**Kick-off: full-size walking humanoid for the robotics laboratory**

Our locomotion group needs a full-size two-legged humanoid robot. They study walking and shared handling tasks, and small robots can't work with a person at bench height. We build two a year.

**What it must do**
- Walk on a level laboratory floor at one step a second, with bent knees.
- Notice bumps or hollows of up to 15 mm before a foot takes weight, and measure the ground's force on each foot.
- Take a 30 mm round bar from a trestle 700 mm high in front of it, and carry it with a person. Payload is 1 kg a hand, held up to 500 mm from the shoulder.
- Feel contact at its fingertips.
- See what it handles, and turn its head toward its partner.

**Limits**
- Height 1.45 to 1.8 m. Standing, at most 650 mm wide and 500 mm deep, for our doors and test bay.
- Mass at most 85 kg.
- One hour of work without a cable. No voltage on board above 60 V DC.
- Dry indoor use, up to 30 °C.

**Safety**
- It always works under our gantry, on two slings. Either sling alone must hold it when it falls; allow three times its weight.
- One emergency stop removes drive power from every joint, while the computers keep running and recording. Releasing the stop must not restart anything.

**Who makes it**
A university machine shop with three-axis machines. Its printers take parts up to 256 mm each way. Two technicians assemble and maintain the robot, so they must be able to reach the drives and electronics without dismantling a limb.

The designer's answer:

**What one step asks of the joints**

I plan for 73 kg, or 716 N, and for a thigh of 360 mm and a shank of 350 mm.

- Hip roll on one leg, with legs 195 mm apart: 716 × 0.0975 = 70 N m.
- Knee on one leg, bent 30°: 716 × 0.355 × sin 15° = 66 N m.
- Knees at 60° to reach the trestle, on two legs: 358 × 0.355 × sin 30° = 64 N m each.
- Ankle with all the weight on the sole's front edge, 159 mm ahead: 114 N m. On its side edge, 79 mm out: 57 N m.
- A 45° knee lift in a 0.8 s swing peaks near 3.1 rad/s.

**Decisions**

1. **41 driven axes, none in the waist.** Each leg has six, each arm seven, each hand six and the neck three. The hips can lean the trunk, so I save the mass of a waist drive.

2. **One large drive for ten leg joints.** A flat 90 mm, 600 W motor turns a size 25 strain-wave gear at 100:1. The gear bears 75 N m on average, 110 in each step and 184 for a moment. The next size down loses: its output screws hold only 55 N m. At 3.5 rad/s the motor turns at 3,350 rpm, and its winding runs free at 4,200. Hip yaw and two shoulder axes use 60 mm motors at 50:1; shoulder yaw and elbow use 43 mm motors at 100:1.

3. **Hip yaw driven from behind.** The three hip axes meet at one point, which keeps the leg's geometry simple to control. A yaw drive stacked on its shaft would be 74 mm long and end 36 mm inside the torso. I set it 91 mm behind instead. Its 36 mm crank moves a bronze block in a slotted steel lever. At 30 N m the pin carries 30 / 0.055 = 545 N, or 8 MPa on the block's flats. The lever slows toward its 20° limit.

4. **Ankle motors in the thigh.** Two motors weigh 1.98 kg. At the ankle they would add 1.98 × 0.71² = 1.0 kg m² about the hip; 232 mm below the hip they add 0.11. Belts lead to two gears on the knee axis. Cranks of 88 mm and two front rods then move the foot: together for pitch, against each other for roll. The foot's lever is 48 mm, so 80 N m of pitch asks 73 N m of each gear, and 120 asks 110. A 14.3 mm aluminium rod buckles near 11 kN and carries 1.3 at 120 N m with the foot level.

5. **Knee drive above the knee.** The ankle gears fill the knee axis, so the knee's gear sits 225 mm higher and works a parallelogram with 60 mm levers. The effective lever is shortest, 38.6 mm, at -5°. There 160 N m puts 4.1 kN in the link. Its bowed 21 × 8 mm section sees about 92 MPa. Beside each bush, 7 × 8 mm carries 74, and about three times that at the hole's edge; 7075 yields near 480.

6. **Needle bearings in the ankle's cross.** With the foot level, twice the robot's weight near its heel and the ankle's full 120 N m, rod pull adds to ground force: 2.5 + 1.4 = 3.9 kN, or about 2 kN a bearing. A 28 mm ball bearing would cut into the rods' screw holes in the toe block. Needle cups of 12 × 16 × 10 leave 1.2 mm there. Needles run directly on the cross and its pin, so both are case-hardened 16MnCr5, ground. Bronze washers take the thrust.

7. **Feet that feel ahead.** Four sprung probes on each foot hang 20 mm below the sole and fold 20 mm above it. A magnet in each passes a Hall sensor. A three-axis force and torque sensor lies between foot plate and ankle.

8. **Arms sized by the bar.** The grip lies 555 mm from the shoulder. With an estimated 4 kg arm held straight out, the shoulder needs 4 × 9.81 × 0.25 + 9.81 × 0.555 = 15.3 N m of its rated 17. A motor on the elbow axis would stand 10 mm past the inner fork, so a belt lets it sit 84 mm up the arm. Two servos tilt the hand through ball links; 1 kg at 80 mm asks 0.8 N m of the rated 1.8, before the hand's own weight.

9. **Fingers on lead screws.** A gearmotor and M4 screw push each digit's lever. The thread's 0.7 mm pitch is too shallow to run back, so the grip stays when power drops. Four fingers at 0.3 N m, touching the bar 60 mm out, give 20 N against the hand's 9.8 N load. Each silicone fingertip closes an air chamber over a pressure sensor.

10. **Eleven cells in series and one stop circuit.** Eleven groups of six lithium cells in series give 40 V, and 46.2 when full; twelve would reach 50.4 and exceed the small drivers' 50 V. A shunt regulator holds braking energy at 48 V. The stop drops a contactor for the 20 large, medium and small motors, and a relay for servos and hands. Logic has its own feed. Only the key's start position closes the contactor again.

11. **A plate frame under thin covers.** Load-bearing shells would need moulds or castings, which two robots a year can't justify. Milled, turned and laser-cut 7075 carries most of the load; printed PLA covers it, and bears load itself only in the hands and the head.

**How the pieces are made**

- Housings, decks, cheeks and blocks: milled 7075, mostly in two set-ups. Pockets have cutter radii, and holes in edges are drilled in jigs. The gimbals and shoulder barrels need four set-ups.
- Flanges, retainers, shafts and motor cans: turned, then drilled in jigs where they have bolt circles.
- The torso's front and rear plates, driver racks and the hands' links: laser cut.
- Ankle cross: turned, milled, hardened and ground between centres. Grooves beside its shoulders let the wheel run out.
- Covers: printed, mostly with 2 or 2.5 mm walls. The torso's are split and glued, and the pelvis cover is printed across the bed's diagonal.
- Palms and phalanges: printed, with pin holes reamed.
- Finger pads: silicone, pressed in a simple two-part mould.
- Bought: motors, gears, bearings, servos, belts, encoders, drivers, battery, computer, depth camera and force sensors.

**Cables**

Drivers stand on two racks behind the torso. Cables are tied to each link and cross joints in free loops: 140 mm at the knee, 180 to 205 at shoulder pitch. Seven CAN lines serve racks, legs, arms and neck.

**Assembly and service**

1. Build each gear and motor into its housing.
2. Build the pelvis with its yaw shafts; put each bronze block on its pin before the lever.
3. Build hips, thighs and shanks. Press the knee crank's bearing pin in on the bench, so its pressing force doesn't pass through the gear.
4. Join the knees, fit rods and belts, tension the belts, then fit the knee links.
5. Slide the ankle's cross into its fork and press in its pin.
6. Build the torso with battery and racks, and screw the pelvis to it from below. Only then join the legs to the pelvis, as they leave no straight way to these screws.
7. Add arms, then the front plate with the computer, then the head.
8. Lay the harness, test the stop, and fit the remaining covers. The shin, arm and forearm covers go on earlier, before the foot, elbow fork and hand block their way.

For service, the robot stands by the pelvis plate's lugs on an assembly stand, with its slings unhooked, as they pass through holes in the back cover. That cover then unscrews to expose the drivers. The collar is open behind the neck, so the chest cover comes off with the head tipped back.

**Check against the brief**

| Target | Verdict |
|---|---|
| Height 1.45–1.8 m | Met: 1,630 mm |
| Width 650, depth 500 mm | Met: about 565 over the arm covers, 431 from toe to stop button |
| 85 kg | Met: 73 kg from the parts list |
| One step a second | On paper hip roll needs 70 of its 75 N m and the knee 3.1 of its 3.5 rad/s, and the ankle up to 114 of its 120 N m; these margins are thin and leave out sway, so walking is to be tested |
| 15 mm unevenness, foot force | Travel met, 20 mm each way; sensing to be tested |
| Bar at 700 mm, 1 kg at 500 mm | Reach met: with knees at 60° the bar lies 470 mm below the shoulder, and the arm reaches 555; shoulder load rests on estimated arm mass; grip to be tested |
| Fingertip contact, sight, head movement | Provided: ten sensors, depth camera, three neck axes; sensing to be tested. Sight of the bar missed: at the trestle it lies about 80° below level, and the neck's 20° nod with half the camera's 58° view reaches 49°. The camera must tilt further down |
| One hour | To be tested: 40 V × 27 Ah allows 1,080 W on average |
| 60 V | Battery met, 46.2 V when full; the regulator holds 48 V up to 25 A of braking current, and harder braking is to be tested |
| One sling, three times the weight | Eye: 2,150 N / (15 × 6.35 mm²) = 23 MPa against 480 at yield, so met even with a fourfold peak at the hole; the frame and screws below it, and a drop, to be tested |
| Stop and restart | Circuit covers all 41 axes; to be tested |
| 30 °C | To be tested, as PLA softens near hot motors; pieces that do must change to ASA |
| Two a year, 256 mm printers | Printers met: as printed, no cover takes more than 247 mm each way. Milling suits three axes; laser cutting and case-hardening must be bought in |
| Access for two technicians | Drivers reached behind the back cover; other drive access to be tried. Missed for ankle and hip pitch motors, which need a thigh plate or the inner hip cheek off: their mountings must change |

**Weak spots that stay open**

- No joint has a brake, so a stop lets the robot sink into its slings. Their slack, and its partner's distance, must be settled with the laboratory.
- At 50° toe-up the rods' lever shrinks to 25 mm. The ankle then gives only 51 N m on average and 75 in a step. If the planned gaits need more there, the foot's lever must grow.
- The 160 N m of hip roll, hip pitch and knee is for catching a stumble, not for walking.
- Only 17 mm separates the knee motors, and a thigh swung back meets the hip housing at about 20°. A hanging hand can meet the thigh. The controller must keep clear of all three; in case it fails, hip stops and a limit on arm torque are still to be worked out.
- Belts and ankle cranks lie open, so hands stay away while drives are live. I don't accept this, as people work beside the robot: fixed guards must cover both before release, and this need is missed. The cranks swing nearly 30° each way, so their guard has to let the rods through without trapping a finger. The belts run between gear housings 24 mm apart, so theirs has to fit in there and clear the knee link over the knee's 95°. Both shapes are still to be worked out, and the model doesn't have these guards yet.

design.py (build123d, millimetres) builds the pieces and their assembly, and ends with product, the parts list, where each made piece names the folder of its shop programs. Part 1 of 5:

FILE: design.py
"""It faces -y, and +x is its left. Limbs are drawn for the left side."""
import functools
import math
from bisect import bisect
from collections import defaultdict
from contextlib import contextmanager
from itertools import accumulate
from types import SimpleNamespace as Sizes

from build123d import *


# ---------------------------------------------------------------- Skeleton
HEIGHT, LEG_SPACING = 1630, 195
THIGH, SHANK, UPPER_ARM, FOREARM = 360, 350, 250, 230
HEEL, TOE, FOOT_WIDTH = 90, 160, 170
ANKLE_Z = 60
KNEE_Z = ANKLE_Z + SHANK
HIP_Z = KNEE_Z + THIGH
LEG_X = LEG_SPACING / 2
SHOULDER_X, SHOULDER_Z, ARM_SPREAD = 228, 1280, 3
NECK_Y, EAR_Z = -27, 1515

# ---------------------------------------------------------------- Fits and fasteners
LEAD = 0.5  # lead-in chamfer of seats and spigots
SLIP = 0.04  # clearance of a pilot, taken off the shaft
PRESS, RING_PRESS = 0.02, 0.01  # interference of a pin and of a bearing's ring, taken off the hole
RING_PLAY = 0.02  # of a bearing's ring on a journal that no anvil can back; taken off the shaft, and filled with retaining compound
PLAY = 0.03  # of a reamed hole on a pin that turns or is glued in it
DIAMOND_PLAY = 0.02  # of a diamond pin's head; with lands a quarter of its diameter wide, its hole may lie 0.04 nearer or farther
PITCH = {2: 0.4, 2.5: 0.45, 3: 0.5, 4: 0.7, 5: 0.8, 6: 1, 8: 1.25, 10: 1.5}
CLEAR = {2: 2.4, 2.5: 2.9, 3: 3.4, 4: 4.5, 5: 5.5, 6: 6.6, 8: 9}  # ISO 273
HEAD = {2: 3.8, 2.5: 4.5, 3: 5.5, 4: 7, 5: 8.5, 6: 10, 8: 13}  # ISO 4762
COUNTERBORE = {2: 4.3, 2.5: 5, 3: 6, 4: 7.5, 5: 9, 6: 11, 8: 14}


def polar(r, angle, centre=(0, 0)):
    return (centre[0] + r * math.cos(math.radians(angle)), centre[1] + r * math.sin(math.radians(angle)))


def ring(d, count, start=0, centre=(0, 0)):
    return [polar(d / 2, start + 360 * k / count, centre) for k in range(count)]


def grid(us, vs):
    return [(u, v) for u in us for v in vs]


def pair(value, centre=0):
    return (centre - value, centre + value)


# ---------------------------------------------------------------- Drives: maxon EC flat motors on flat strain-wave sets
# A drive lies along z, with its motor's face at z = 0 and its output toward +z. Circles are (diameter, count, first angle, thread).


def drive_sizes(**given):
    s = Sizes(**given)
    s.cup_end = s.plate + s.length
    s.floor = s.cup_end + 1.5
    s.race_end = s.floor + s.bearing[2]
    s.end = s.race_end + 2.5
    s.out = s.end + s.neck
    return s


# The gears' bolt circles are the catalogue's. With screws of class 12.9 and a friction of 0.15, flexspline, circular spline and link hold
# 200, 240 and 180 N m (large), 90, 195 and 55 (medium), and 40, 70 and 30 (small).
# The large gear bears 75 N m on average, 110 in each step and 184 for a moment; the controller keeps the joint's 160 for catching a stumble.
# On 36 V at the drivers' output the windings run free at 4200, 6500 and 8500 rpm, where the joints need 3350, 4800 and 7650.
DRIVES = {
    "large": drive_sizes(gear="CSD-25-100-2A", ratio=100, gear_grams=240, spline=85, spline_w=7, cup=63, length=17, boss=40, boss_w=3, boss_bore=20, wave_w=6.3, hub=17,
                         bolts=(76, 12, 15, 3), bolt=30, flex=(30, 9, 0, 5), flex_screw=14, link=(41, 6, 30, 5), pilot=22, plate=5, neck=1,
                         bearing=(50, 66, 8), race="crossed roller bearing RA5008UU 50 x 66 x 8", race_grams=80, collar=55, lip=61,
                         motor="maxon EC 90 flat 600 W 18 V brushless motor with Hall sensors and encoder", motor_grams=990, motor_d=90, motor_l=53, fan=12, shaft=(10, 24), face=(40, 3, 90, 5), nose=22),
    "medium": drive_sizes(gear="CSD-20-50-2A", ratio=50, gear_grams=130, spline=70, spline_w=6, cup=50, length=14, boss=32, boss_w=3, boss_bore=16, wave_w=5.2, hub=15,
                          bolts=(62, 12, 15, 3), bolt=25, flex=(24, 9, 0, 4), flex_screw=12, link=(34, 4, 45, 4), pilot=14, plate=6, neck=1,
                          bearing=(40, 51, 5), race="crossed roller bearing CRBT405A 40 x 51 x 5", race_grams=26, collar=44, lip=48,
                          motor="maxon EC 60 flat 200 W 24 V brushless motor with Hall sensors and encoder", motor_grams=360, motor_d=60, motor_l=44, fan=8, shaft=(8, 16), face=(34, 3, 90, 4), nose=18),
    "small": drive_sizes(gear="CSD-14-100-2A", ratio=100, gear_grams=60, spline=50, spline_w=4.5, cup=35, length=11, boss=23, boss_w=2, boss_bore=11, wave_w=4, hub=11,
                         bolts=(44, 6, 0, 3), bolt=20, flex=(17, 9, 0, 3), flex_screw=8, link=(20, 6, 30, 3), pilot=8, plate=4, neck=6,
                         bearing=(25, 37, 7), race="sealed four-point ball bearing 25 x 37 x 7", race_grams=22, collar=29, lip=33.5,
                         motor="maxon EC 45 flat 120 W 24 V brushless motor with Hall sensors and encoder", motor_grams=150, motor_d=43, motor_l=27, fan=0, shaft=(4, 12.5), face=(24, 3, 90, 3), nose=13)}
LARGE, MEDIUM, SMALL = DRIVES.values()
LEAD_BACK = 0.12  # of a motor's length, from its face to its lead
MOTOR_LEADS = {"yaw crank": 180, "hip roll": 130, "hip pitch": 90, "knee crank": 25, "outer ankle": 155, "inner ankle": 25,
               "shoulder pitch": 90, "shoulder roll": 90, "shoulder yaw": -30, "elbow": 90}  # where the lead leaves the stator's rim
BEARINGS = {"683": (3, 7, 3), "684": (4, 9, 4), "626": (6, 19, 6), "688": (8, 16, 5), "6800": (10, 19, 5), "6902": (15, 28, 7), "6804": (20, 32, 7), "6805": (25, 37, 7), "6808": (40, 52, 7), "6910": (50, 72, 12)}
INPUTS = {"large": Sizes(pulley="Ankle", bearing="6800", pilot="688", collar=12, lip=16.5), "small": Sizes(pulley="Elbow", bearing="684", pilot="683", collar=5.2, lip=7.5)}  # of the belted gears
INPUT_LIP = 1
PULLEYS = {"Ankle": (36, 10, 8), "Elbow": (24, 4, 8), "Encoder": (20, 6, 9)}  # HTD 3M: teeth, bore, width
BELT_PITCH, BELT_CORD, BELT_BACK = 3, 0.4, 1.2
ENCODER_D, ENCODER_L, ENCODER_HOLES, ENCODER_BELT = 36, 20, ((-13.5, 0), (13.5, 0)), 84
MAGNETIC_D, MAGNETIC_HOLES = 42, ((-17, 0), (17, 0))
SERVO, SERVO_DISC = Sizes(x=(-10, 10), y=(-10, 30), z=(-36, 0)), 5  # output on z
SERVO_SIDE_Z, SERVO_FLANK_Y, SERVO_FOOT, SERVO_CIRCLE = (-8, -28), (-4, 24), ((0, -3), (0, 23)), (14, 4, 45, 3)
HUB_WASHER, HUB_L = 1.52, 10  # a hub in a four-point bearing stands on each yaw servo's disc, so that the servo only gives torque
SERVO_FLANKS, SERVO_REAR, SERVO_END = ((10, 12, -18), (-10, 12, -18)), ((-4, 10, -36), (4, 10, -36)), ((-4, 30, -18), (4, 30, -18))  # terminals of its bus

# ---------------------------------------------------------------- Pelvis, about the left hip's yaw axis
YAW_REACH, YAW_CRANK, YAW_PIN, YAW_SLIDER = 91, 36, 10, 14
SLIDER_D, SLIDER_H, SLIDER_FLANGE = 18, 8, 0.8  # the block in the lever's slot
COLUMN_Z, PELVIS_Z = 892, (954, 954 + MEDIUM.end)
COLUMN_HALF, PILLAR = 60, (44, 20)
COLUMN_BOLTS, COLUMN_DOWELS = [*grid(pair(52), pair(12)), *grid(pair(12), pair(52))], grid(pair(52), (0,))
YAW_CIRCLE = (36, 6, 0, 5)
LEVER_Z, LEVER_T, YAW_NOSE = 992, 6.35, 1008
TORSO_Z = (1030, 1040)
WAIST_X, WAIST_Y, WAIST_T = 28, (-32, 0, 32), 10
PELVIS_LUG, PELVIS_LUG_HOLES = 146, ((-47, 961), (-47, 976))
STAND_LUG = (6, 8)  # set back from the pelvis plate's lower and upper face

# ---------------------------------------------------------------- Hip and thigh, about the hip's centre
YOKE_Z, YOKE_Y, YOKE_HALF, YOKE_T = (105, 117), (-58, 93), 50, 12
YOKE_BOLTS, YOKE_DOWELS = grid((-40, -24, 24, 40), (111,)), grid(pair(12), (111,))
ROLL_FACE = 110
GIMBAL_R, GIMBAL_X, GIMBAL_FRONT = 55, -26, -57
CAN_END, CAN_CIRCLE = -68, (103, 4, 45, 3)
HIP_CHEEKS = ((-80, -71), (50, 60))
DECK_Z, DECK_BOLTS, DECK_DOWELS = (-80, -70), grid((-36, -12, 12, 36), (-75,)), grid(pair(24), (-75,))
PLATE_X, PLATE_HALF = (15, 23), 48
PLATE_TOP_BOLTS, PLATE_FOOT_BOLTS = (-38, -26, -14, -2), (-34, -12, 12, 34)
KNEE_DRIVE_Z, KNEE_FACE, ANKLE_MOTOR_Z = -135, -36, -232
KNEE_CRANK, KNEE_LEAN, KNEE_LINK_X, KNEE_LINK_T = 60, 45, 6.5, 8
KNEE_PIN = polar(KNEE_CRANK, -KNEE_LEAN)
KNEE_DECK_Z, KNEE_CHEEK_X = (-291, -281), (69, 79)
KNEE_DECK_BOLTS, KNEE_DECK_DOWELS = grid((-27, -9, 9, 27), (-286,)), grid(pair(18), (-286,))
MOTOR_BOSS = 5  # the ankle motors stand on bosses
IDLER, IDLER_X = (-9.9, -303), 4.5  # the ankle belts' idlers
TENSIONER_BOLTS, TENSIONER_TRAVEL = grid(pair(7), (-37,)), 4
BRACE_Y, BRACE_BOLTS = (-48, -36), ((-42, -176), (-42, -190))
THIGH_POSTS = (-92, -270)

# ---------------------------------------------------------------- Shank, about the knee's centre
GEAR_FACE, GEAR_R = 12, 47
SHIN_DECK_Z, FORK_X = (-62, -53), (57.5, 67.5)
FORK_BOLTS, FORK_DOWELS, GEAR_FOOT_BOLTS = grid((-22, -5, 5, 22), (-57.5,)), grid(pair(13.5), (-57.5,)), grid((31,), (-26, 0, 26))
POST_HALF, POST_BOLTS = 17, grid(pair(10.5), pair(13))
ANKLE_CRANK, CRANK_X, CRANK_TIP = 88, 51.75, 66
ROD_D, ROD_INSET = 14.287, (30, 26)
SHIN_POSTS, ANKLE_ENCODER_X, ANKLE_BRACKET_BOLTS = (-85, -130), -37, ((0, -242), (0, -232))

# ---------------------------------------------------------------- Foot, about the ankle's centre
FOOT_LEVER, ROD_X = 48, 36
SOLE_Z, FOOT_Z, SENSOR_Z, BASE_Z = (-60, -57), (-57, -47), (-47, -33), (-33, -24)
SENSOR_D, SENSOR_OUTER, SENSOR_INNER = 110, (96, 4, 45, 6), (44, 4, 45, 6)  # K3R110
BLOCK_Y, BLOCK_BOLTS = (40, 56), grid(pair(18), (48,))
JOURNAL_D, NEEDLE_D, NEEDLE_W = 12, 16, 10  # HK1210 drawn cups to ISO 3245, greased; their needles run on the cross and on its pin
NEEDLE_SEAT = NEEDLE_D - 0.03  # bored H6, which is the R6 that a drawn cup asks in aluminium
THRUST_D, THRUST_T, THRUST_PLAY = 24, 1.5, 0.1  # a bronze washer beside each cup takes the thrust; it is bonded with epoxy
THRUST_SUNK, NEEDLE_SUNK = 0.8, 1  # behind the blocks' inner faces
ANKLE_GAP = POST_HALF - NEEDLE_W  # from the post's middle to the eyes of its fork
CROSS_FLAT, CROSS_SHOULDER = (face - THRUST_T - THRUST_PLAY for face in (ANKLE_GAP, BLOCK_Y[0] + THRUST_SUNK))
CROSS_WAIST, CROSS_RUN_OUT, CROSS_END = 32, 8, BLOCK_Y[0] + 12  # its flats let the fork swing past
CROSS_BORE = JOURNAL_D - 0.03  # the pin is pressed in, oiled
RELIEF_R, CENTRE_HOLE = 0.5, 2.5  # for grinding the journals: a groove at each shoulder, and the depth of the centres
PROBE_T, PROBE_ARM, PROBE_PIVOT, PROBE_TAIL, PROBE_SWING = 4.76, 84, (28, -36), 16, 14
PROBE_MAGNET, PROBE_BLOCK = 15, 50  # a magnet in each probe passes a Hall head that reaches through the block
SPRING_R, SPRING_WIRE, SPRING_ROOM, SPRING_TANG = 5, 0.6, 3, 3  # the probes' torsion springs
FOOT_RAISED = {"knee": 30, "ankle pitch": -30}  # the probes drop once the leg has lifted its foot
FOOT_HALF, FOOT_MID = FOOT_WIDTH / 2 - PROBE_T - 0.24, (HEEL - TOE) / 2

# ---------------------------------------------------------------- Torso frame and electronics
FRAME_Y, FRAME_HALF, FRAME_TOP = (39.65, 46), 108, 1310
BASE_BOLTS, NECK_BOLTS = grid((-82, -50, -12, 12, 50, 82), (1035,)), grid(pair(28), (1304,))
SHOULDER_FACE = -75  # from the shoulder's centre
SHOULDER_BOLTS = grid((-68, -53), pair(24))
BATTERY, BATTERY_BOLTS = (200, 75, 184), grid(pair(65), pair(24))
BATTERY_PORTS = {"battery": (0, 1177, 32), "battery auxiliary": (-8, 1197, 18), "battery service": (11, 1197, 12)}  # x, z and width, in its back
SLING_EYE = (104, 1326)  # the robot hangs from its gantry by two eyes in the rear plate
COMPUTER, COMPUTER_Z, COMPUTER_BOLTS = (210, 62, 203), 1062, grid(pair(80), (1085, 1240))
RAIL_X, RAIL_Y, RAIL_BOLTS = 25, (-115, -109), (1046, 1056)
CONTROLLER, CONTROLLER_Z, CONTROLLER_BOLTS = (102, 18, 90), 1075, (1081, 1159)
RACK_X, RACK_BACK, RACK_BOLTS = (52, 58.35), 243, (1100, 1190, 1290)
BIG_DRIVER, SMALL_DRIVER = (78.5, 125, 27), (58.5, 59.5, 31)  # EPOS4 70/15 and Compact 50/8
BIG_HOLES, SMALL_HOLES = ((0, -58), (0, 58)), ((0, -25.5), (0, 25.5))
BIG_OUTSIDE = dict(zip(("hip roll", "outer ankle", "knee", "inner ankle"), grid((116, 200), (1155, 1285))))
BIG_INSIDE = {"hip pitch": (116, 1162)}
SMALL_INSIDE = {"shoulder roll": (116, 1255), "shoulder pitch": (116, 1320), "hip yaw": (200, 1135), "shoulder yaw": (200, 1205), "elbow": (200, 1275)}
SOCKET_DEPTH, SOCKET_INSET, PLUG_HEAD = 4, 14, 9
PLUGS = {8: (6, 5), 12: (6, 15), 18: (6, 20), 26: (6, 30), 32: (14, 150)}  # width: thickness, amperes
COMPUTER_PORTS = {"computer supply": (-60, 12), "computer network": (-30, 12), "computer camera": (0, 12), "computer eyes": (30, 8)}  # x, width
CONTROLLER_PORTS = {"controller network": (-38, 12), "controller lines": (0, 26), "controller sensor": (38, 8)}
STOP_Y, STOP_Z = RACK_BACK, 1328
PANEL = {"Stop button": (0, 22, 36), "Key switch": (36, 19, 26), "Charging socket": (-36, 16, 26)}  # x, thread, hole in the cover
PANEL_DEPTH = dict(zip(PANEL, (38, 30, 14)))
STOP_BOLTS = grid(pair(sum(RACK_X) / 2), pair(10, STOP_Z))
PACK_POSTS, CHEST_POSTS = (1110, 1290), (1105, 1190)
BOARDS = {"CAN board": (104, 70), "Power board": (44, 92), "Hand board": (61, 38)}
LINE_PITCH, MOTOR_PLUG_PITCH, HAND_PLUG_Y, HAND_PLUG_TOP, FLEX = 14, 9.9, 15.3, 3.1, 0.3
BOARD_PLUGS = {  # x, y, height
    "Power board": {"battery in": (0, -34, 24), "19 V converter out": (13, 4, 16), "12 V converter out": (-3, 4, 16), "stop loop": (-15, 19, 10), "start loop": (0, 33, 10), "coil out": (0, 19, 10)},
    "CAN board": {"12 V in": (-31, 28, 24), "stop in": (-13, 28, 10), "ribbon": (22, 28, 14),
                  **{f"{line} line": (LINE_PITCH * (k - 3), -19, 17) for k, line in enumerate(("right arm", "right rack", "right leg", "neck", "left leg", "left rack", "left arm"))}},
    "Hand board": {"hand bus": (-5, HAND_PLUG_Y, HAND_PLUG_TOP), "fingertips": (14, HAND_PLUG_Y + 3.5, 1.5)}}
BOARD_T, BOARD_LIFT, CAN_BOARD_Z, POWER_BOARD_Z = 1.6, 5, 1262, 1258
MODULES = {"Contactor": ((40, 70, 44), (0, 1125)), "Converter": ((38, 76, 14), (84, 1222)), "Shunt regulator": ((41, 94, 28), (0, 1268))}
MODULE_PORTS = {"Contactor": ((0, -2, 32), (0, 19, 12)), "Converter": ((0, -20, 12), (0, 20, 26)), "Shunt regulator": ((0, 30, 26),)}  # u, v, width
FUSE_BLOCK, FUSE_AT, FUSE_FEED, FUSE_PITCH = (28, 90, 24), (61.5, 1137), (61.5, 1125), 10
FUSE_WAYS = ("hip pitch", "hip yaw", "knee", "hip roll", "inner ankle", "outer ankle", "shunt")

# ---------------------------------------------------------------- Neck and head, in the robot's frame
NECK_PLATE_Z, NECK_ROLL_Z = (1300, 1308), 1480
NECK_DISC = NECK_PLATE_Z[1] - SERVO.z[0] + SERVO_DISC
ROLL_DISC, BRACKET_T = NECK_Y + SERVO.z[0] / 2 - SERVO_DISC, 5
NOD_AXIS = (ROLL_DISC - BRACKET_T + SERVO.x[0], 1468)  # behind the cheeks, from where chin and nape swing clear of the collar
NECK_FOOT, STAND_BOLTS = NECK_DISC + HUB_L, grid(pair(18), pair(7, NECK_Y + 2))
EAR_SCREWS = {"Helmet": ((-14, 1529), (-8.5, 1535)), "Nape": ((-4, 1509), (-12, 1495)), "Face": ((-51, 1519), (-44, 1497))}
EAR_PLATE = (74, 79)

# ---------------------------------------------------------------- Arm, about the shoulder's centre
ROLL_MOTOR_Y, BARREL_R, BARREL_BACK, BARREL_SLOT = -8, 41, 23, MOTOR_LEADS["shoulder roll"]
ARM_CAN_CIRCLE = (76.5, 4, 45, 2.5)
STRAP_Y, STRAP_BOLTS = (ROLL_MOTOR_Y - MEDIUM.out, 41), ((0, -77), (0, -93))
YAW_FACE = -72
ARM_BLOCK_TOP, ARM_BLOCK_HALF = YAW_FACE - SMALL.out, 19
ARM_BOLTS = grid(pair(9), (ARM_BLOCK_TOP - 5.5,))
ELBOW_FACE, ARM_OUTSIDE, ELBOW_BELT = -12.5, 18.5, 84
GUARD_BOLTS, ARM_POST = ((0, -200), (0, -214)), (-13, -207)

# ---------------------------------------------------------------- Forearm, about the elbow's centre
ELBOW_FORK_X, ELBOW_FORK_R = (24.5, 29.5), 16
BRIDGE_Z, BRIDGE_BOLTS = (-62, -54), grid((-12, -4, 4, 12), (-58,))  # the screws lie under the forearm's cover
WRIST_DISC = BRIDGE_Z[0] - HUB_L
SHELF_TOP, CASE_TOP_BOLTS = WRIST_DISC - SERVO_DISC + SERVO.z[0], grid(pair(17.5), (WRIST_DISC + 4.5,))
CASE_Y, SHELF_BOLTS, WRIST_FORK_BOLTS = (20, 23.04), grid((-17, 3), (SHELF_TOP - 3,)), ((0, -186.5), (0, -193))
WRIST_SERVO_X, HORN, HORN_TOP, BALL_X, BALL_Y, BALL_W = 11, 15, 6, 18, 10, 6
WRIST_SERVOS = {"long": (1, -150, 78.6, 5), "short": (-1, -170.5, 61.8, 0)}  # side, height, length of the link, and the spacer that lifts it over the other
CROSS = 12

# ---------------------------------------------------------------- Hand, about the wrist's centre. A digit lies about its knuckle, with its motor above it
PALM_TOP, KNUCKLE, FINGER_PITCH = -18, (-12, -98), 19
FINGERS = {"little": (15, 42), "ring": (-4, 47), "middle": (-23, 53), "index": (-42, 49)}  # y, length of the tip
PALM_Y, PALM_BACK = (-51.5, 24.5), -0.5
GEARMOTOR, SCREW_END, NUT_PIN = (32, 70), 7, 7
LEVER, PUSH_LINK, PHALANX, TIP_BEND = polar(9, 45), 16, 40, 20
ANCHOR, TIP_PIN, LINK_T = polar(7.5, 140), (5, 6.2), 3.04
COUPLER = math.dist(ANCHOR, (TIP_PIN[0], TIP_PIN[1] - PHALANX))
FINGER_CURL, THUMB_CURL, THUMB_TURN, THUMB_SLOPE = 15, 45, 54, 32
THUMB_LEAD = 11  # the thumb runs ahead of its lever, so that it ends opposite the index
PAD_INSET, PAD_RUNS = 10, {"Finger pad": 18, "Thumb pad": 6}  # a pad reaches from the tip in to where a carried bar lies
THUMB_ROOT, THUMB_TIP = (-32, -52, -30), 32
HAND_BOARD_AT, HAND_COVER_SCREWS = (-13.5, -54), grid((5.5, -32.5), (-30, -80))

# ---------------------------------------------------------------- Skin: rows of (z, half width or x0 and x1, front, back, widest y, fullness in front and behind)
WALL, SEAM = 2.5, 1
GLUE = 0.15  # bond line between printed sections
BEAD = 0.1  # left under a screw's head for what a printed face stands proud
SKULL = ((1376, 20, -113, -60, -88, 2.2, 2), (1400, 46, -122, -10, -66, 2.1, 2), (1430, 69, -131, 48, -42, 2, 2.1), (1470, 86, -140, 73, -30, 2.1, 2.2),
         (1520, 95, -144, 84, -27, 2.2, 2.2), (1562, 90, -139, 76, -27, 2.3, 2.2), (1590, 77, -126, 55, -29, 2.3, 2.2),
         (1612, 55, -100, 24, -33, 2.2, 2.1), (1625, 29, -69, -6, -36, 2, 2), (HEIGHT, 6, -44, -30, -37, 2, 2))
VISOR = ((-154, 49, 1567, 1597, 12), (-128, 55, 1558, 1604, 15), (-98, 58, 1556, 1614, 24), (-62, 52, 1560, 1623, 28))  # y, half width, z0, z1, radius
CAMERA_Z, CAMERA_Y, CAMERA = 1582, -147, (90, 25, 25)  # RealSense D435
EAR_D, EAR_X, EAR_TOP = 78, 88, 103
EYE_X, EYE_Y, EYE_Z, EYE_TURN, EYE_D, PUPIL_D = 45, -131, 1506, 27, 62, 40
CHEST = ((1083, 138, -128, 80, -15, 3, 3), (1130, 147, -142, 84, -12, 2.9, 3), (1183, 160, -153, 88, -8, 2.7, 3), (1241, 173, -154, 88, -3, 2.5, 3),
         (1300, 177, -152, 84, 0, 2.5, 3), (1330, 168, -146, 76, 0, 2.5, 3), (1350, 135, -125, 62, 0, 2.4, 2.6), (1367, 48, -62, 34, -8, 2.2, 2.2))
BREAST = ((-154, 1238), (-137, 1278, 200), (-104, 1328, 120), (-62, 1357, 100), (0, 1380))  # the sloping facet above the chest's crease
CREASE_Z, PART_Y = 1238, 10
BREAST_PLATE, BREAST_PLATE_Z = ((76, PART_Y), (138, -167)), 1135  # the torso's covers are printed in sections that fit the bed
ARMHOLE_X, ARMHOLE_D = 187, 102
SHOULDER_CAP = ((130, -8, 1250, 92, 98), (160, -4, 1265, 75, 79), (ARMHOLE_X, 0, 1278, 59, 61))  # x, y, z, half depth, half height
BELLY_WINDOW = ((124, 1070), (112, 1120, 200), (88, 1181, 24))
PACK = ((20, 1083), (48, 1083), (92, 1058), (116, 1017), (196, 1015), (257, 1088), (257, 1404), (88, 1428), (20, 1345))
PACK_SIDES = ((110, 1000), (141, 1150), (143, 1340), (124, 1440))
PACK_EDGE = 16
COLLAR = ((1322, 74, -122, 36, -30, 3, 2.5), (1356, 73, -88, 28, -22, 2.6, 2.4), (1370, 50, -66, 22, -22, 2.2, 2.2), (1384, 44, -61, 18, -22, 2.2, 2.2), (1418, 42, -58, 9, -24, 2.2, 2.2))
NECK_GAP = 36  # chest and collar are open behind the neck, so that they come off with the head tipped back
PELVIS = ((865, 138, -90, 60, -25, 3.6, 3), (920, 150, -102, 60, -25, 3.6, 3), (970, 156, -113, 60, -25, 3.6, 3), (1040, 140, -88, 60, -25, 3.4, 3))
PELVIS_EDGE = ((70, 871, 120), (128, 898, 70), (172, 985), (172, 1035), (136, 1035, 6), (104, 1004, 60), (58, 988, 80))
PELVIS_TURN = 45  # the pelvis cover is built across the diagonal of the printer's bed
THIGH_SKIN = ((-280, -60, 59, -56, 62, 2, 3.2, 3.2), (-200, -66, 63, -69, 70, 2, 3.2, 3.2), (-140, -71, 69, -76, 77, 2, 3.2, 3.2), (-72, -76, 72, -81, 84, 2, 3.2, 3.2),
              (0, -76, 72, -74, 76, 0, 3.2, 3.2), (60, -70, 66, -70, 70, 0, 3.2, 3.2))
WING_X, WING_Z = 51, -82  # the wing over the hip is a printed section of its own
THIGH_WING = ((-95, -290), (95, -290), (95, WING_Z), (72, WING_Z), (72, -56), (65, -42, 40), (54, 36, 40), (0, 62, 60), (-46, 36, 40), (-60, -64, 16), (-68, -76), (-68, WING_Z), (-95, WING_Z))
THIGH_SEAM, THIGH_GAP, SEAM_LEAN = ((47, -290), (51, -135, 300), (48, -104, 30), (29, -78), (29, 70)), 3.5, 0.45  # drawn 100 in front, and cut square to the skin
SHIN_SKIN = ((-292, 21.5, -22.5, 22.5, 0, 3.6, 3.6), (-180, 36, -29, 29, 0, 3, 3), (-63, 49, -36, 35, 0, 2.8, 2.8))
ARM_SKIN = ((-240, -34, 39, -42, 38, -2, 2.6, 2.6), (-195, -39, 42, -49, 45, -2, 2.6, 2.6), (-136, -47, 45, -54, 51, -1, 2.4, 2.4),
            (-90, -51, 49, -55, 53, 0, 2.3, 2.3), (-30, -52, 51, -55, 53, 0, 2.3, 2.3))
ARM_EDGE = ((-60, -96), (-60, -138), (-29, -146, 8), (-27, -191), (15, -191), (42, -241), (60, -241), (60, -29), (12, -60), (9, -80))
ARM_TONGUE = ((-70, 0), (-70, -180), (-21, -233.5, 30), (16, -233.5, 30), (65, -180), (65, 0))  # seen from outside; it leaves a land on the tongue's slanted edge
FOREARM_SKIN = ((-219, -27, 26, -33, 30, -1, 3.4, 3.4), (-165, -32, 30, -38, 33, -1, 3.4, 3.4), (-110, -36, 34, -43, 35, -4, 3, 3), (-60, -39, 37, -45, 36, -4, 3, 3),
                (-27, -39, 37, -40, 33, -4, 3, 3))


# ================================================================ Sketches and features
# A sketch across X has the coordinates (y, z), across Y (x, z), across Z (x, y). A way is the direction a tool or screw travels in.
WAY = {s + a: Vector(*(int(s + "1") * (a == b) for b in "XYZ")) for s in "+-" for a in "XYZ"}
FEATURES = []


def back(way):
    return ("-" if way[0] == "+" else "+") + way[1]


def spot(axis, level, p=(0, 0)):
    return Vector({"X": (level, p[0], p[1]), "Y": (p[0], level, p[1]), "Z": (p[0], p[1], level)}[axis[-1]])


def across(axis, level):
    return Plane(spot(axis, level), x_dir=(0, 1, 0) if axis == "X" else (1, 0, 0), z_dir=WAY["-Y" if axis == "Y" else "+" + axis])


def facing(way, level, p=(0, 0), turn=0):
    """The place whose z points that way."""
    return Location(Plane(spot(way, level, p), x_dir=(0, 1, 0) if way[1] == "X" else (1, 0, 0), z_dir=WAY[way])) * Rot(0, 0, turn)


def both(*corners):
    """Half an outline and its mirror image about u = 0."""
    return [*corners, *((-c[0], *c[1:]) for c in corners[::-1] if c[0])]


def closed(arcs):
    """The face inside arcs (start, middle, end) that are joined by lines."""
    edges = []
    for (a, m, b), (following, _, _) in zip(arcs, arcs[1:] + arcs[:1]):
        if (a - b).length > 1e-6:
            edges.append(Edge.make_three_point_arc(a, m, b))
        if (b - following).length > 1e-6:
            edges.append(Edge.make_line(b, following))
    return Face(Wire(edges))


def outline(*corners):
    """A polygon through (u, v) or (u, v, corner radius)."""
    points, arcs = [Vector(c[0], c[1]) for c in corners], []
    for k, (p, c) in enumerate(zip(points, corners)):
        r = c[2] if len(c) > 2 else 0
        a, b = (points[k - 1] - p).normalized(), (points[(k + 1) % len(points)] - p).normalized()
        half = math.acos(max(-1, min(1, a.dot(b)))) / 2
        run = r / math.tan(half)
        arcs.append((p + a * run, p + (a + b).normalized() * (r / math.sin(half) - r), p + b * run) if r else (p, p, p))
    return closed(arcs)


def hull(*circles):
    """A band drawn counter-clockwise round (u, v, radius); a negative radius is a hollow."""
    normals, arcs = [], []
    for (u, v, r), (s, t, q) in zip(circles, circles[1:] + circles[:1]):
        normals.append(math.atan2(t - v, s - u) - math.acos((r - q) / math.hypot(s - u, t - v)))
    for k, (u, v, r) in enumerate(circles):
        sweep = (normals[k] - normals[k - 1]) % math.tau - math.tau * (r < 0)
        arcs.append(tuple(Vector(*polar(r, math.degrees(normals[k - 1] + sweep * f), (u, v))) for f in (0, 0.5, 1)))
    return closed(arcs)


def disc(d, p=(0, 0)):
    return Face(Wire.make_circle(d / 2, Plane((p[0], p[1], 0))))


def rect(us, vs, r=0):
    return outline((us[0], vs[0], r), (us[1], vs[0], r), (us[1], vs[1], r), (us[0], vs[1], r))


def slot(p, q, width):
    return hull((*p, width / 2), (*q, width / 2))


def prism(sketch, axis, a, b):
    return Solid.extrude(across(axis, a) * sketch, WAY["+" + axis] * (b - a))


def pad(sketch, axis, a, b, mode=Mode.ADD):
    extrude(across(axis, a) * sketch, b - a, dir=WAY["+" + axis], mode=mode)


def pocket(sketch, axis, a, b):
    pad(sketch, axis, a, b, Mode.SUBTRACT)


def trim(sketch, axis, a=-2000, b=2000):
    pad(sketch, axis, a, b, Mode.INTERSECT)


def section(profile):
    """A half section through (diameter, z) or (diameter, z, chamfer)."""
    points, out = [Vector(p[0] / 2, 0, p[1]) for p in profile], []
    for k, (p, c) in enumerate(zip(points, profile)):
        out += [p + (q - p).normalized() * c[2] for q in (points[k - 1], points[(k + 1) % len(points)])] if len(c) > 2 else [p]
    return out


def turned(*profile, mode=Mode.ADD):
    """Revolves a half section about Z."""
    FEATURES.append({"kind": "profile", "points": [(p.X, p.Z) for p in section(profile)]})
    revolve(Face(Wire.make_polygon(section(profile))), Axis.Z, mode=mode)


def rounds(profile, way, level, points, mode=Mode.SUBTRACT, **feature):
    """A pattern of revolved features, each from its level along the way; they are listed for the machines."""
    tool = Solid.revolve(Face(Wire.make_polygon(section(profile))), 360, Axis.Z)
    with Locations([facing(way, level, p) for p in points]):
        add(tool, mode=mode)
    if feature:
        FEATURES.extend({"at": tuple(spot(way, level, p)), "way": way, **feature} for p in points)


def drilled(d, way, level, points, depth, blind=False, kind="drill"):
    rounds([(0, 0), (d, 0), (d, depth), (0, depth + 0.3 * d * blind)], way, level, points, kind=kind, d=d, depth=depth, blind=blind)


def reamed(d, way, level, points, depth, blind=False):
    drilled(d, way, level, points, depth, blind, "ream")


def clearance(m, way, level, points, depth, counterbore=0, countersunk=False):
    d, wide = CLEAR[m], COUNTERBORE[m]
    mouth = [(wide, 0), (wide, counterbore), (d, counterbore)] if counterbore else [(2.24 * m, 0), (d, 1.12 * m - d / 2)] if countersunk else [(d, 0)]
    rounds([(0, 0), *mouth, (d, depth), (0, depth)], way, level, points, kind="drill", d=d, depth=depth, blind=False,
           counterbore=(wide, counterbore) if counterbore else None, countersink=2.24 * m * countersunk)


def tapped(m, way, level, points, depth, blind=True):
    core = round(m - PITCH[m] + 0.01, 1) if m > 3 else m - PITCH[m]
    floor = depth + 2 * PITCH[m] * blind
    end = [(core, depth), (core, floor), (0, floor + 0.3 * core)] if blind else [(0, depth)]
    rounds([(0, 0), (m, 0), (m, depth), *end], way, level, points, kind="tap", m=m, d=core, depth=floor, thread=depth, blind=blind)


def dowel_holes(d, way, level, points):
    """Blind holes that take half of a dowel, with room for the air under it."""
    reamed(d - PRESS, way, level, points, 2 * d + 1, True)


def seat(d, way, level, depth, points=((0, 0),), through=False):
    """A bored seat with its lead-in."""
    rounds([(0, 0), (d + 2 * LEAD, 0), (d, LEAD), (d, depth), (0, depth)], way, level, points, kind="seat", d=d, depth=depth, blind=not through)


def lead_in(d, way, level, points=((0, 0),)):
    """The chamfer at a mouth of a bore that runs through."""
    rounds([(0, 0), (d + 2 * LEAD, 0), (d, LEAD), (0, LEAD)], way, level, points, kind="lead", d=d, depth=LEAD)


def spigot(d, way, level, height, points=((0, 0),)):
    """A round boss with its lead-in, standing out that way."""
    rounds([(0, 0), (d, 0), (d, height, LEAD), (0, height)], way, level, points, Mode.ADD, kind="spigot", d=d, depth=height)


def piece(maker):
    """Builds a piece once, and keeps the list of its holes, seats and turned profile with it."""
    @functools.cache
    @functools.wraps(maker)
    def build(*sizes):
        first = len(FEATURES)
        shape = maker(*sizes)
        shape.features = FEATURES[first:]
        del FEATURES[first:]
        return shape
    return build


def other_hand(shape):
    """The mirror image of a left piece."""
    flip = {"+X": "-X", "-X": "+X"}
    FEATURES.extend({**f, "at": (-f["at"][0], *f["at"][1:]), "way": flip.get(f["way"], f["way"])} for f in shape.features if "at" in f)
    return mirror(shape, Plane.YZ)


# ================================================================ Lofted bodies
def blend(rows, level):
    """The row at a level, on curves that pass through the given rows and never overshoot them."""
    k = min(max(bisect([r[0] for r in rows], level) - 1, 0), len(rows) - 2)
    rate = lambda j, i: (rows[j + 1][i] - rows[j][i]) / (rows[j + 1][0] - rows[j][0])

    def slope(j, i):
        p, q = rate(max(j - 1, 0), i), rate(min(j, len(rows) - 2), i)
        return 2 * p * q / (p + q) if p * q > 0 else 0
    h = rows[k + 1][0] - rows[k][0]
    t = min(max((level - rows[k][0]) / h, 0), 1)
    return [(1 + 2 * t) * (1 - t) ** 2 * rows[k][i] + t * (1 - t) ** 2 * h * slope(k, i) + t * t * (3 - 2 * t) * rows[k + 1][i] + t * t * (t - 1) * h * slope(k + 1, i)
            for i in range(1, len(rows[0]))]


def oval(z, x0, x1, y0, y1, widest, n_front, n_back):
    """A level section, widest at that y. n: 2 an ellipse, 3 full, 6 nearly square. Its seam lies at the back."""
    points = []
    for quarter in range(4):
        reach, n = (y1 - widest, n_back) if quarter in (0, 3) else (y0 - widest, n_front)
        turns = [(quarter + k / 100) * math.pi / 2 for k in range(101)]
        fine = [Vector((x0 + x1) / 2 + (x1 - x0) / 2 * math.copysign(round(abs(math.sin(t)), 12) ** (2 / n), math.sin(t)),
                       widest + reach * round(abs(math.cos(t)), 12) ** (2 / n), z) for t in turns]
        run = [0, *accumulate((b - a).length for a, b in zip(fine, fine[1:]))]
        for s in (run[-1] * k / 7 for k in range(7)):
            i = bisect(run, s) - 1
            points.append(fine[i] + (fine[i + 1] - fine[i]) * ((s - run[i]) / (run[i + 1] - run[i])))
    return Wire([Edge.make_spline(points, periodic=True, parameters=list(range(len(points) + 1)))])


@functools.cache
def body(rows, wall=0, crown=False, count=14):
    """A smooth upright solid through rows (z, x0, x1, y0, y1, y of the widest line, n in front, n behind).
    With a wall: the room inside it, open below, and open above unless it has a crown."""
    low, high = rows[0][0] - bool(wall), rows[-1][0] + (-wall if crown else bool(wall))

    def inset(z):
        near = [(blend(rows, z + wall * s / 6), wall * math.sqrt(1 - (s / 6) ** 2)) for s in range(-6, 7)]
        return [*(way * max(way * r[i] + w for r, w in near) for i, way in enumerate((1, -1, 1, -1))), *near[6][0][4:]]
    levels = [low + (high - low) * k / 200 for k in range(201)]
    sides = [inset(z) for z in levels]
    run = [0, *accumulate(math.hypot((high - low) / 200, max(abs(v - u) for u, v in zip(a[:4], b[:4]))) for a, b in zip(sides, sides[1:]))]
    picks = [blend(list(zip(run, levels)), run[-1] * k / (count - 1))[0] for k in range(count)]
    return Solid.make_loft([oval(z, *inset(z)) for z in picks])


def centred(*rows):
    """Rows of a body that is symmetric about x = 0, from their half widths."""
    return tuple((z, -half, half, *rest) for z, half, *rest in rows)


# ================================================================ Skin
def visor():
    return Solid.make_loft([(across("Y", y) * rect(pair(half), (z0, z1), r)).outer_wire() for y, half, z0, z1, r in VISOR])


def eye_place(side):
    return Pos(side * EYE_X, EYE_Y, EYE_Z) * Rot(0, 0, side * EYE_TURN) * Rot(90, 0, 0)


@functools.cache
def head_shell():
    ear = disc(EAR_D, (NECK_Y, EAR_Z))
    with BuildPart() as head:
        add(body(centred(*SKULL), 0, True, 20))
        add(visor())
        bosses = [prism(disc(EAR_D + 6, (NECK_Y, EAR_Z)), "X", side * EAR_PLATE[1], side * 110) for side in (1, -1)]
        add(body(centred(*SKULL), WALL, True, 20).cut(*bosses), mode=Mode.SUBTRACT)
        for side in (1, -1):
            pad(disc(EAR_D + 3, (NECK_Y, EAR_Z)), "X", side * EAR_PLATE[1], side * EAR_X)
            pocket(ear, "X", side * EAR_X, side * 110)
        pocket(outline((90, 1412), (-4, 1471), (-4, 1484), (-50, 1484), (-50, 1428, 20), (-72, 1400, 60), (-106, 1378), (-130, 1380), (-130, 1360), (90, 1360)), "X", -120, 120)
        pocket(disc(24, (NECK_Y, EAR_Z)), "X", -100, 100)
        pocket(rect(pair(42), pair(9, CAMERA_Z), 8.9), "Y", -160, CAMERA_Y)
        pocket(rect(pair(CAMERA[0] / 2 + 0.3), pair(CAMERA[1] / 2 + 0.3, CAMERA_Z), 12), "Y", CAMERA_Y, -95)
    return head.part


def pack(wall):
    """The backpack, or the room in it."""
    with BuildPart() as box:
        pad(offset(outline(*PACK), -wall, kind=Kind.INTERSECTION, mode=Mode.PRIVATE).face() if wall else outline(*PACK), "X", -200, 200)
        trim(outline(*both(*((x - wall, z) for x, z in PACK_SIDES))), "Y")
        fillet(box.edges(), PACK_EDGE - wall)
    return box.part


@functools.cache
def torso_body(wall):
    shift = wall * 0.8
    with BuildPart() as torso:
        add(body(centred(*CHEST), wall, True, 18))
        pocket(outline(*((y + shift, z - shift * 0.75, *r) for y, z, *r in ((-158, CREASE_Z - 10), *BREAST[1:])), (0, 1420), (-200, 1420), (-200, CREASE_Z - 10)), "X", -250, 250)
        for side in (1, -1):
            add(Solid.make_loft([Wire.make_ellipse(tall - wall, half - wall, Plane((side * min(x, ARMHOLE_X - wall), y, z), x_dir=(0, 0, -1), z_dir=(1, 0, 0))) for x, y, z, half, tall in SHOULDER_CAP]))
        add(pack(wall))
    return torso.part


@functools.cache
def torso_shell():
    with BuildPart() as shell:
        add(torso_body(0))
        add(torso_body(WALL), mode=Mode.SUBTRACT)
        pocket(disc(ARMHOLE_D, (0, SHOULDER_Z)), "X", -200, 200)
        pocket(outline(*both(*BELLY_WINDOW)), "Y", -200, -40)
        pocket(disc(56, (0, NECK_Y)), "Z", 1335, 1400)
        pocket(rect(pair(NECK_GAP / 2), (NECK_Y, PART_Y)), "Z", 1335, 1400)
        pocket(rect(pair(FRAME_HALF + 4), (0, FRAME_Y[1] + 6)), "Z", 1060, 1110)
        pocket(rect(pair(RACK_X[0]), (20, 112), 8), "Z", 1047, 1090)  # way of the legs' cables
        for x, _, hole in PANEL.values():  # stop button, key switch and charging socket
            pocket(disc(hole, (x, STOP_Z)), "Y", 240, 270)
        for x in pair(SLING_EYE[0]):  # ways of the gantry's slings
            pocket(disc(22, (x, sum(FRAME_Y) / 2)), "Z", 1345, 1400)
        for x in (-96, -84, -72, 72, 84, 96):  # vents
            for z in (1170, 1300):
                pocket(slot((x, z - 40), (x, z + 40), 5), "Y", 245, 270)
    return shell.part


@piece
def make_collar():
    with BuildPart() as collar:
        add(body(centred(*COLLAR)))
        add(torso_body(0), mode=Mode.SUBTRACT)
        pocket(outline((-80, 1372), (40, 1423), (40, 1440), (-80, 1440)), "X", -90, 90)
        pocket(slot((-9, NECK_Y + 2), (9, NECK_Y + 2), 56), "Z", 1330, 1440)
        pocket(rect(pair(NECK_GAP / 2), (NECK_Y, 60)), "Z", 1330, 1440)
        trim(outline(*both((40, 1331, 20), (80, 1362), (80, 1440))), "Y")
        trim(outline(*both((52, -111, 24), (59, -60, 30), (52, -42, 30), (53, -4, 40), (26, 26, 40))), "Z")
    return collar.part


@functools.cache
def thigh_shell():
    with BuildPart() as shell:
        add(body(THIGH_SKIN))
        add(body(THIGH_SKIN, WALL), mode=Mode.SUBTRACT)
        trim(outline(*THIGH_WING), "X")
        pocket(disc(LARGE.motor_d + 3, (0, ANKLE_MOTOR_Z)), "X", -100, 100)
        pocket(disc(LARGE.motor_d + 3, (0, KNEE_DRIVE_Z)), "X", -100, 0)
        pocket(disc(ENCODER_D + 1), "X", 0, 100)
    return shell.part


# ================================================================ Standard parts
def circle(pattern):
    return ring(*pattern[:3])


@piece
def make_screw(standard, m, length):
    head = {"ISO4762": [(HEAD[m], 0), (HEAD[m], m, 0.08 * m), (0, m)], "ISO10642": [(m, -0.62 * m), (2.24 * m, 0), (0, 0)], "ISO4026": [(m, 0), (0, 0)]}[standard]
    top = head[-1][1]
    with BuildPart() as screw:
        turned((0, -length), (m, -length, 0.12 * m), *([(m, 0)] if standard == "ISO4762" else []), *head)
        pocket(outline(*ring(m * (0.96 if standard == "ISO4762" else 0.6), 6)), "Z", top - 0.5 * m, top)
    return screw.part


@piece
def make_tapping_screw(d, length):
    with BuildPart() as screw:
        turned((0, -length), (0.2 * d, -length), (d, 0.8 * d - length), (d, 0), (1.9 * d, 0), (1.9 * d, 0.8 * d, 0.3 * d), (0, 0.8 * d))
        pocket(rect(pair(0.5 * d), pair(0.1 * d)), "Z", 0.4 * d, d)
        pocket(rect(pair(0.1 * d), pair(0.5 * d)), "Z", 0.4 * d, d)
    return screw.part


@piece
def make_dowel(d, length):
    with BuildPart() as dowel:
        turned((0, 0), (d, 0, 0.2), (d, length, 0.2), (0, length))
    return dowel.part

@piece
def make_diamond_pin(d, length):
    """A round shank, and a head that bears on two lands toward +y and -y."""
    with BuildPart() as pin:
        turned((0, 0), (d, 0, 0.2), (d, length / 2), (d - DIAMOND_PLAY, length / 2), (d - DIAMOND_PLAY, length, 0.2), (0, length))
        for side in (1, -1):
            pocket(outline((side * 0.4 * d, 0), (0, 0.7 * d), (side * d, 0.7 * d), (side * d, -0.7 * d), (0, -0.7 * d)), "Z", length / 2, length)
    return pin.part


@piece
def make_stud(length):
    with BuildPart() as stud:
        turned((0, -length), (3, -length, 0.3), (3, 0, 0.3), (0, 0))
    return stud.part


@piece
def make_ring(bore, d, width):
    with BuildPart() as sleeve:
        turned((bore, 0), (d, 0), (d, width), (bore, width))
    return sleeve.part


@piece
def make_race(bore, d, width, outer):
    with BuildPart() as race:
        face, track = (d, bore + 0.38 * (d - bore)) if outer else (bore, bore + 0.32 * (d - bore))
        turned((track, 0), (face, 0, 0.25), (face, width, 0.25), (track, width))
    return race.part


@piece
def make_hexagon(flats, m, height):
    with BuildPart() as nut:
        pad(outline(*ring(flats / math.cos(math.pi / 6), 6)), "Z", 0, height)
        tapped(m, "+Z", 0, [(0, 0)], height, False)
    return nut.part


def pulley_radius(kind):
    return PULLEYS[kind][0] * BELT_PITCH / math.tau - BELT_CORD


@piece
def make_pulley(kind):
    teeth, bore, width = PULLEYS[kind]
    r = pulley_radius(kind)
    lands = [tuple(Vector(*polar(r, 90 + 360 * (k + f) / teeth)) for f in (0.3, 0.5, 0.7)) for k in range(teeth)]
    gaps = [(a[2], Vector(*polar(r - 0.9, 90 + 360 * (k + 1) / teeth)), b[0]) for k, (a, b) in enumerate(zip(lands, lands[1:] + lands[:1]))]
    with BuildPart() as pulley:
        pad(closed([arc for both_arcs in zip(lands, gaps) for arc in both_arcs]), "Z", 0.8, width - 0.8)
        for z in (0, width - 0.8):
            pad(disc(2 * r + 4), "Z", z, z + 0.8)
        drilled(bore, "+Z", 0, [(0, 0)], width)
        tapped(3, "-Y", r, [(0, width / 2)], r - bore / 2 + 0.7, False)
    return pulley.part


def belt_line(kind, centres, idler, height):
    """The face inside a belt's line at that height over the pulleys. idler: (u, v, radius) of a roller on its back."""
    r = pulley_radius(kind) + height
    return hull((0, 0, r), (0, centres, r), *([(*idler[:2], height - BELT_BACK - idler[2])] if idler else []))


@piece
def make_belt(kind, centres, idler):
    width = PULLEYS[kind][2]
    with BuildPart() as belt:
        pad(belt_line(kind, centres, idler, BELT_BACK), "Z", 1, width - 1)
        pocket(belt_line(kind, centres, idler, 0), "Z", 0, width)
    return belt.part


@piece
def make_encoder(shafted):
    with BuildPart() as encoder:
        d = ENCODER_D if shafted else MAGNETIC_D
        turned((0, -ENCODER_L), (d, -ENCODER_L, 0.5), (d, 0), (0, 0))
        if shafted:
            drilled(6.1, "-Z", 0, [(0, 0)], 10)
            tapped(3, "-Z", 0, ENCODER_HOLES, 8)
        else:
            clearance(3, "+Z", -ENCODER_L, MAGNETIC_HOLES, ENCODER_L, 6)
    return encoder.part


def flat_shaft(d, z0, z1, flat_from):
    pad(disc(d), "Z", z0, z1)
    pocket(rect(pair(d), (d / 2 - 0.5, d)), "Z", flat_from, z1)


@piece
def make_encoder_shaft():
    with BuildPart() as shaft:
        flat_shaft(6, -9.9, 22, 1)
    return shaft.part


# ================================================================ Drives
@piece
def make_stator(size):
    s = DRIVES[size]
    with BuildPart() as stator:
        turned((s.shaft[0] + 0.1, 2), (s.nose - SLIP, 2), (s.nose - SLIP, 0), (s.motor_d, 0, 0.5), (s.motor_d, -0.2 * s.motor_l), (s.motor_d - 8, -0.2 * s.motor_l),
               (s.motor_d - 8, s.fan + 4 - s.motor_l), (s.shaft[0] + 0.1, s.fan + 4 - s.motor_l))
        tapped(s.face[3], "-Z", 0, circle(s.face), 2 * s.face[3])
    return stator.part


@piece
def make_rotor(size):
    s = DRIVES[size]
    rear, can = -s.motor_l, s.fan - s.motor_l
    with BuildPart() as rotor:
        turned((0, can), (s.motor_d, can), (s.motor_d, -0.2 * s.motor_l - 1), (s.motor_d - 7, -0.2 * s.motor_l - 1), (s.motor_d - 7, can + 3), (0, can + 3))
        flat_shaft(s.shaft[0], can, s.shaft[1], 3)
        if s.fan:
            turned((0.6 * s.motor_d, rear), (s.motor_d, rear), (s.motor_d, rear + 2), (0.72 * s.motor_d, rear + 2), (0.72 * s.motor_d, can), (0.56 * s.motor_d, can))
            with PolarLocations(0.42 * s.motor_d, 16, 90):
                add(prism(rect(pair(0.075 * s.motor_d), pair(0.8)), "Z", rear + 1, can + 1))
    return rotor.part


@piece
def make_circular_spline(size):
    s = DRIVES[size]
    with BuildPart() as spline:
        turned((s.cup + 0.2, s.plate), (s.spline - SLIP, s.plate), (s.spline - SLIP, s.plate + s.spline_w, 0.3), (s.cup + 0.2, s.plate + s.spline_w))
        clearance(s.bolts[3], "+Z", s.plate, circle(s.bolts), s.spline_w)
    return spline.part


@piece
def make_flexspline(size):
    s = DRIVES[size]
    inside = s.cup_end - s.boss_w
    with BuildPart() as cup:
        turned((s.cup - 1, s.plate + 0.5), (s.cup, s.plate + 0.5), (s.cup, s.cup_end - 0.5), (s.boss, s.cup_end - 0.5), (s.boss, s.cup_end), (s.boss_bore, s.cup_end),
               (s.boss_bore, inside), (s.boss, inside), (s.boss, s.cup_end - 1), (s.cup - 1, s.cup_end - 1))
        clearance(s.flex[3], "+Z", inside, circle(s.flex), s.boss_w)
    return cup.part


def set_screw_z(s):
    return s.plate + s.wave_w + 2.5


@piece
def make_wave_generator(size):
    s = DRIVES[size]
    z = s.plate + 0.5
    with BuildPart() as wave:
        turned((s.shaft[0], z + 1.5), (s.hub + 3, z + 1.5), (s.hub + 3, z), (s.cup - 1.2, z), (s.cup - 1.2, z + s.wave_w, 0.3), (s.hub, z + s.wave_w), (s.hub, z + s.wave_w + 4), (s.shaft[0], z + s.wave_w + 4))
        tapped(3, "-Y", s.hub / 2, [(0, set_screw_z(s))], (s.hub - s.shaft[0]) / 2 + 0.7, False)
    return wave.part


@piece
def make_read_head():
    with BuildPart() as head:
        pad(outline((-3.8, 0.2), (3.8, 0.2), (3.8, 6.8, 3.5), (-3.8, 6.8, 3.5)), "Z", -1.5, 0)
    return head.part


@piece
def make_motor_flange(size):
    s = DRIVES[size]
    with BuildPart() as flange:
        turned((s.nose, 0, 0.3), (s.spline - SLIP, 0, 0.3), (s.spline - SLIP, s.plate, LEAD), (s.nose, s.plate))
        clearance(s.face[3], "-Z", s.plate, circle(s.face), s.plate, countersunk=True)
        tapped(s.bolts[3], "-Z", s.plate, circle(s.bolts), s.plate, False)
    return flange.part


def nose_z(s):
    """Where the output flange's nose ends in the flexspline."""
    return s.cup_end - s.boss_w + 0.5


@piece
def make_input_cover(size):
    s, d, lip = DRIVES[size], BEARINGS[INPUTS[size].bearing][1] - RING_PRESS, INPUTS[size].lip
    with BuildPart() as cover:
        turned((lip, 0), (s.spline - SLIP, 0, 0.3), (s.spline - SLIP, s.plate, LEAD), (d, s.plate, 0.3), (d, INPUT_LIP), (lip, INPUT_LIP))
        tapped(s.bolts[3], "-Z", s.plate, circle(s.bolts), s.plate, False)
    return cover.part


@piece
def make_input_shaft(size):
    """Its collar bears on the cover's bearing and its step on the pilot bearing, so that it takes the wave generator's thrust both ways."""
    s, belted = DRIVES[size], INPUTS[size]
    d, wide, (tip, _, long) = s.shaft[0], PULLEYS[belted.pulley][2], BEARINGS[belted.pilot]
    first, collar, step = -0.5 - wide, s.plate + INPUT_LIP, nose_z(s)
    with BuildPart() as shaft:
        turned((0, first), (d, first, 0.3), (d, collar), (belted.collar, collar), (belted.collar, collar + 1), (d, collar + 1), (d, step, 0.1),
               (tip - RING_PLAY, step), (tip - RING_PLAY, step + long, 0.3), (0, step + long))
        for z in (-0.5 - wide / 2, set_screw_z(s)):
            pocket(rect(pair(d), pair(2, z)), "Y", d / 2 - 0.5, d)
    return shaft.part


@piece
def make_retainer(size):
    s = DRIVES[size]
    z = s.plate + s.spline_w
    with BuildPart() as retainer:
        turned((s.cup + 2, z, 0.3), (s.spline - SLIP, z, 0.3), (s.spline - SLIP, s.floor, LEAD), (s.lip, s.floor), (s.lip, s.cup_end + 0.3), (s.cup + 2, s.cup_end + 0.3))
        clearance(s.bolts[3], "+Z", z, circle(s.bolts), s.floor - z)
    return retainer.part


@piece
def make_clamp_disc(size):
    s = DRIVES[size]
    with BuildPart() as clamp:
        pad(disc(s.collar) - disc(s.boss_bore + 0.4), "Z", s.cup_end, s.floor)
        clearance(s.flex[3], "+Z", s.cup_end, circle(s.flex), 1.5)
    return clamp.part


@piece
def make_output_flange(size):
    s = DRIVES[size]
    nose, thick = nose_z(s), s.out - s.floor
    centre = [(0, nose)]
    if size in INPUTS:
        _, d, width = BEARINGS[INPUTS[size].pilot]
        centre = [(0, nose + width + 1), (round(0.8 * d), nose + width + 1), (round(0.8 * d), nose + width), (d - RING_PRESS, nose + width), (d - RING_PRESS, nose, 0.3)]
    with BuildPart() as flange:
        turned(*centre, (s.boss_bore - SLIP, nose, LEAD), (s.boss_bore - SLIP, s.floor), (s.bearing[0], s.floor, LEAD), (s.bearing[0], s.race_end), (s.collar, s.race_end),
               (s.collar, s.out, 0.3), (s.pilot - SLIP, s.out), (s.pilot - SLIP, s.out + 3, LEAD), (0, s.out + 3))
        if size == "small":  # its two circles lie too close to pass each other
            tapped(s.flex[3], "+Z", s.floor, circle(s.flex), 5.3)
            tapped(s.link[3], "-Z", s.out, circle(s.link), 6.3)
        else:
            tapped(s.flex[3], "-Z", s.out, circle(s.flex), thick, False)
            tapped(s.link[3], "-Z", s.out, circle(s.link), thick, False)
    return flange.part


def gear_seat(s, way, face, p=(0, 0), read_head=False):
    """Bores a housing for a drive whose motor face is at that level and whose output points that way."""
    at = lambda z: face + z * int(way[0] + "1")
    seat(s.spline, way, face, s.floor, [p])
    seat(s.bearing[1], way, at(s.floor), s.bearing[2], [p])
    pocket(disc(s.lip, p), way[1], at(s.race_end), at(s.end))
    clearance(s.bolts[3], back(way), at(s.end), ring(*s.bolts[:3], p), s.end - s.floor, s.end - bolt_head(s))
    if read_head:
        pocket(slot((p[0], p[1] + s.lip / 2 - 4), (p[0], p[1] + s.lip / 2 + 3.4), 8), way[1], at(s.end - 1.5), at(s.end))


def bolt_head(s):
    return s.bolt + 0.7


def link_face(s, way, face, thickness, p=(0, 0), counterbore=0, pilot=None):
    """Pilot and bolt holes of a link that lies on an output flange, and reaches that way from it."""
    seat(s.pilot, way, face, pilot or thickness, [p], not pilot)
    clearance(s.link[3], back(way), face + thickness * int(way[0] + "1"), ring(*s.link[:3], p), thickness, counterbore)


def bearing_seat(name, way, face, thickness, p=(0, 0)):
    _, d, width = BEARINGS[name]
    seat(d - RING_PRESS, way, face, width, [p])
    pocket(disc(d - 3, p), way[1], face, face + thickness * int(way[0] + "1"))


# ================================================================ Pelvis and hip yaw
@piece
def make_pelvis_plate():
    z0, z1 = PELVIS_Z
    with BuildPart() as plate:
        pad(outline(*both((36, -44, 8), (62, -62, 12), (PELVIS_LUG, -62, 4), (PELVIS_LUG, -34, 6), (160, -22, 8), (160, 22, 8), (LEG_X + 39, 58, 12), (LEG_X + 39, YAW_REACH + 39, 39),
                          (LEG_X - 39, YAW_REACH + 39, 39), (LEG_X - 39, 44, 12))), "Z", z0, z1)
        pad(outline(*both((160, -17), (160, -12, 4), (177, -12, 3), (177, 12, 3), (160, 12, 4), (160, 17))), "Z", z0 + STAND_LUG[0], z1 - STAND_LUG[1])  # lugs for the assembly stand
        for side in (1, -1):
            x = side * LEG_X
            gear_seat(MEDIUM, "+Z", z0, (x, YAW_REACH))
            bearing_seat("6910", "-Z", z1, z1 - z0, (x, 0))
            clearance(5, "-Z", z1, [(x + u, v) for u, v in COLUMN_BOLTS], z1 - z0, 12)
            reamed(5, "-Z", z1, [(x + u, v) for u, v in COLUMN_DOWELS], z1 - z0)
            tapped(3, "-X" if side > 0 else "+X", side * PELVIS_LUG, PELVIS_LUG_HOLES, 8)
            drilled(8, "-Z", z1 - STAND_LUG[1], [(side * 169, 0)], 15)
        clearance(5, "+Z", z0, grid(pair(WAIST_X), WAIST_Y), z1 - z0, 12)
        pocket(rect(pair(17), pair(32), 8), "Z", z0, z1)
    return plate.part


@piece
def make_yaw_column():
    with BuildPart() as column:
        pad(rect(pair(COLUMN_HALF), pair(COLUMN_HALF), 38), "Z", COLUMN_Z, COLUMN_Z + 16)
        for side in (1, -1):
            pad(rect((side * PILLAR[0], side * COLUMN_HALF), pair(PILLAR[1]), 4), "Z", COLUMN_Z + 16, PELVIS_Z[0])
            pad(rect(pair(PILLAR[1]), (side * PILLAR[0], side * COLUMN_HALF), 4), "Z", COLUMN_Z + 16, PELVIS_Z[0])
        bearing_seat("6910", "+Z", COLUMN_Z, 16)
        tapped(5, "-Z", PELVIS_Z[0], COLUMN_BOLTS, 15)
        dowel_holes(5, "-Z", PELVIS_Z[0], COLUMN_DOWELS)
    return column.part


@piece
def make_yaw_shaft():
    z0, d = HIP_Z + YOKE_Z[1], BEARINGS["6910"][0]
    with BuildPart() as shaft:
        turned((22, z0 - 3, 0.3), (26 - SLIP, z0 - 3, LEAD), (26 - SLIP, z0), (57, z0, 0.3), (57, COLUMN_Z), (d, COLUMN_Z), (d, LEVER_Z, LEAD),
               (14 - SLIP, LEVER_Z), (14 - SLIP, YAW_NOSE, LEAD), (6.1, YAW_NOSE), (6.1, YAW_NOSE - 2), (0, YAW_NOSE - 2), (0, LEVER_Z - 55), (22, LEVER_Z - 55))
        tapped(5, "+Z", z0, circle(YAW_CIRCLE), 14)
        tapped(5, "-Z", LEVER_Z, circle(YAW_CIRCLE), 12)
    return shaft.part
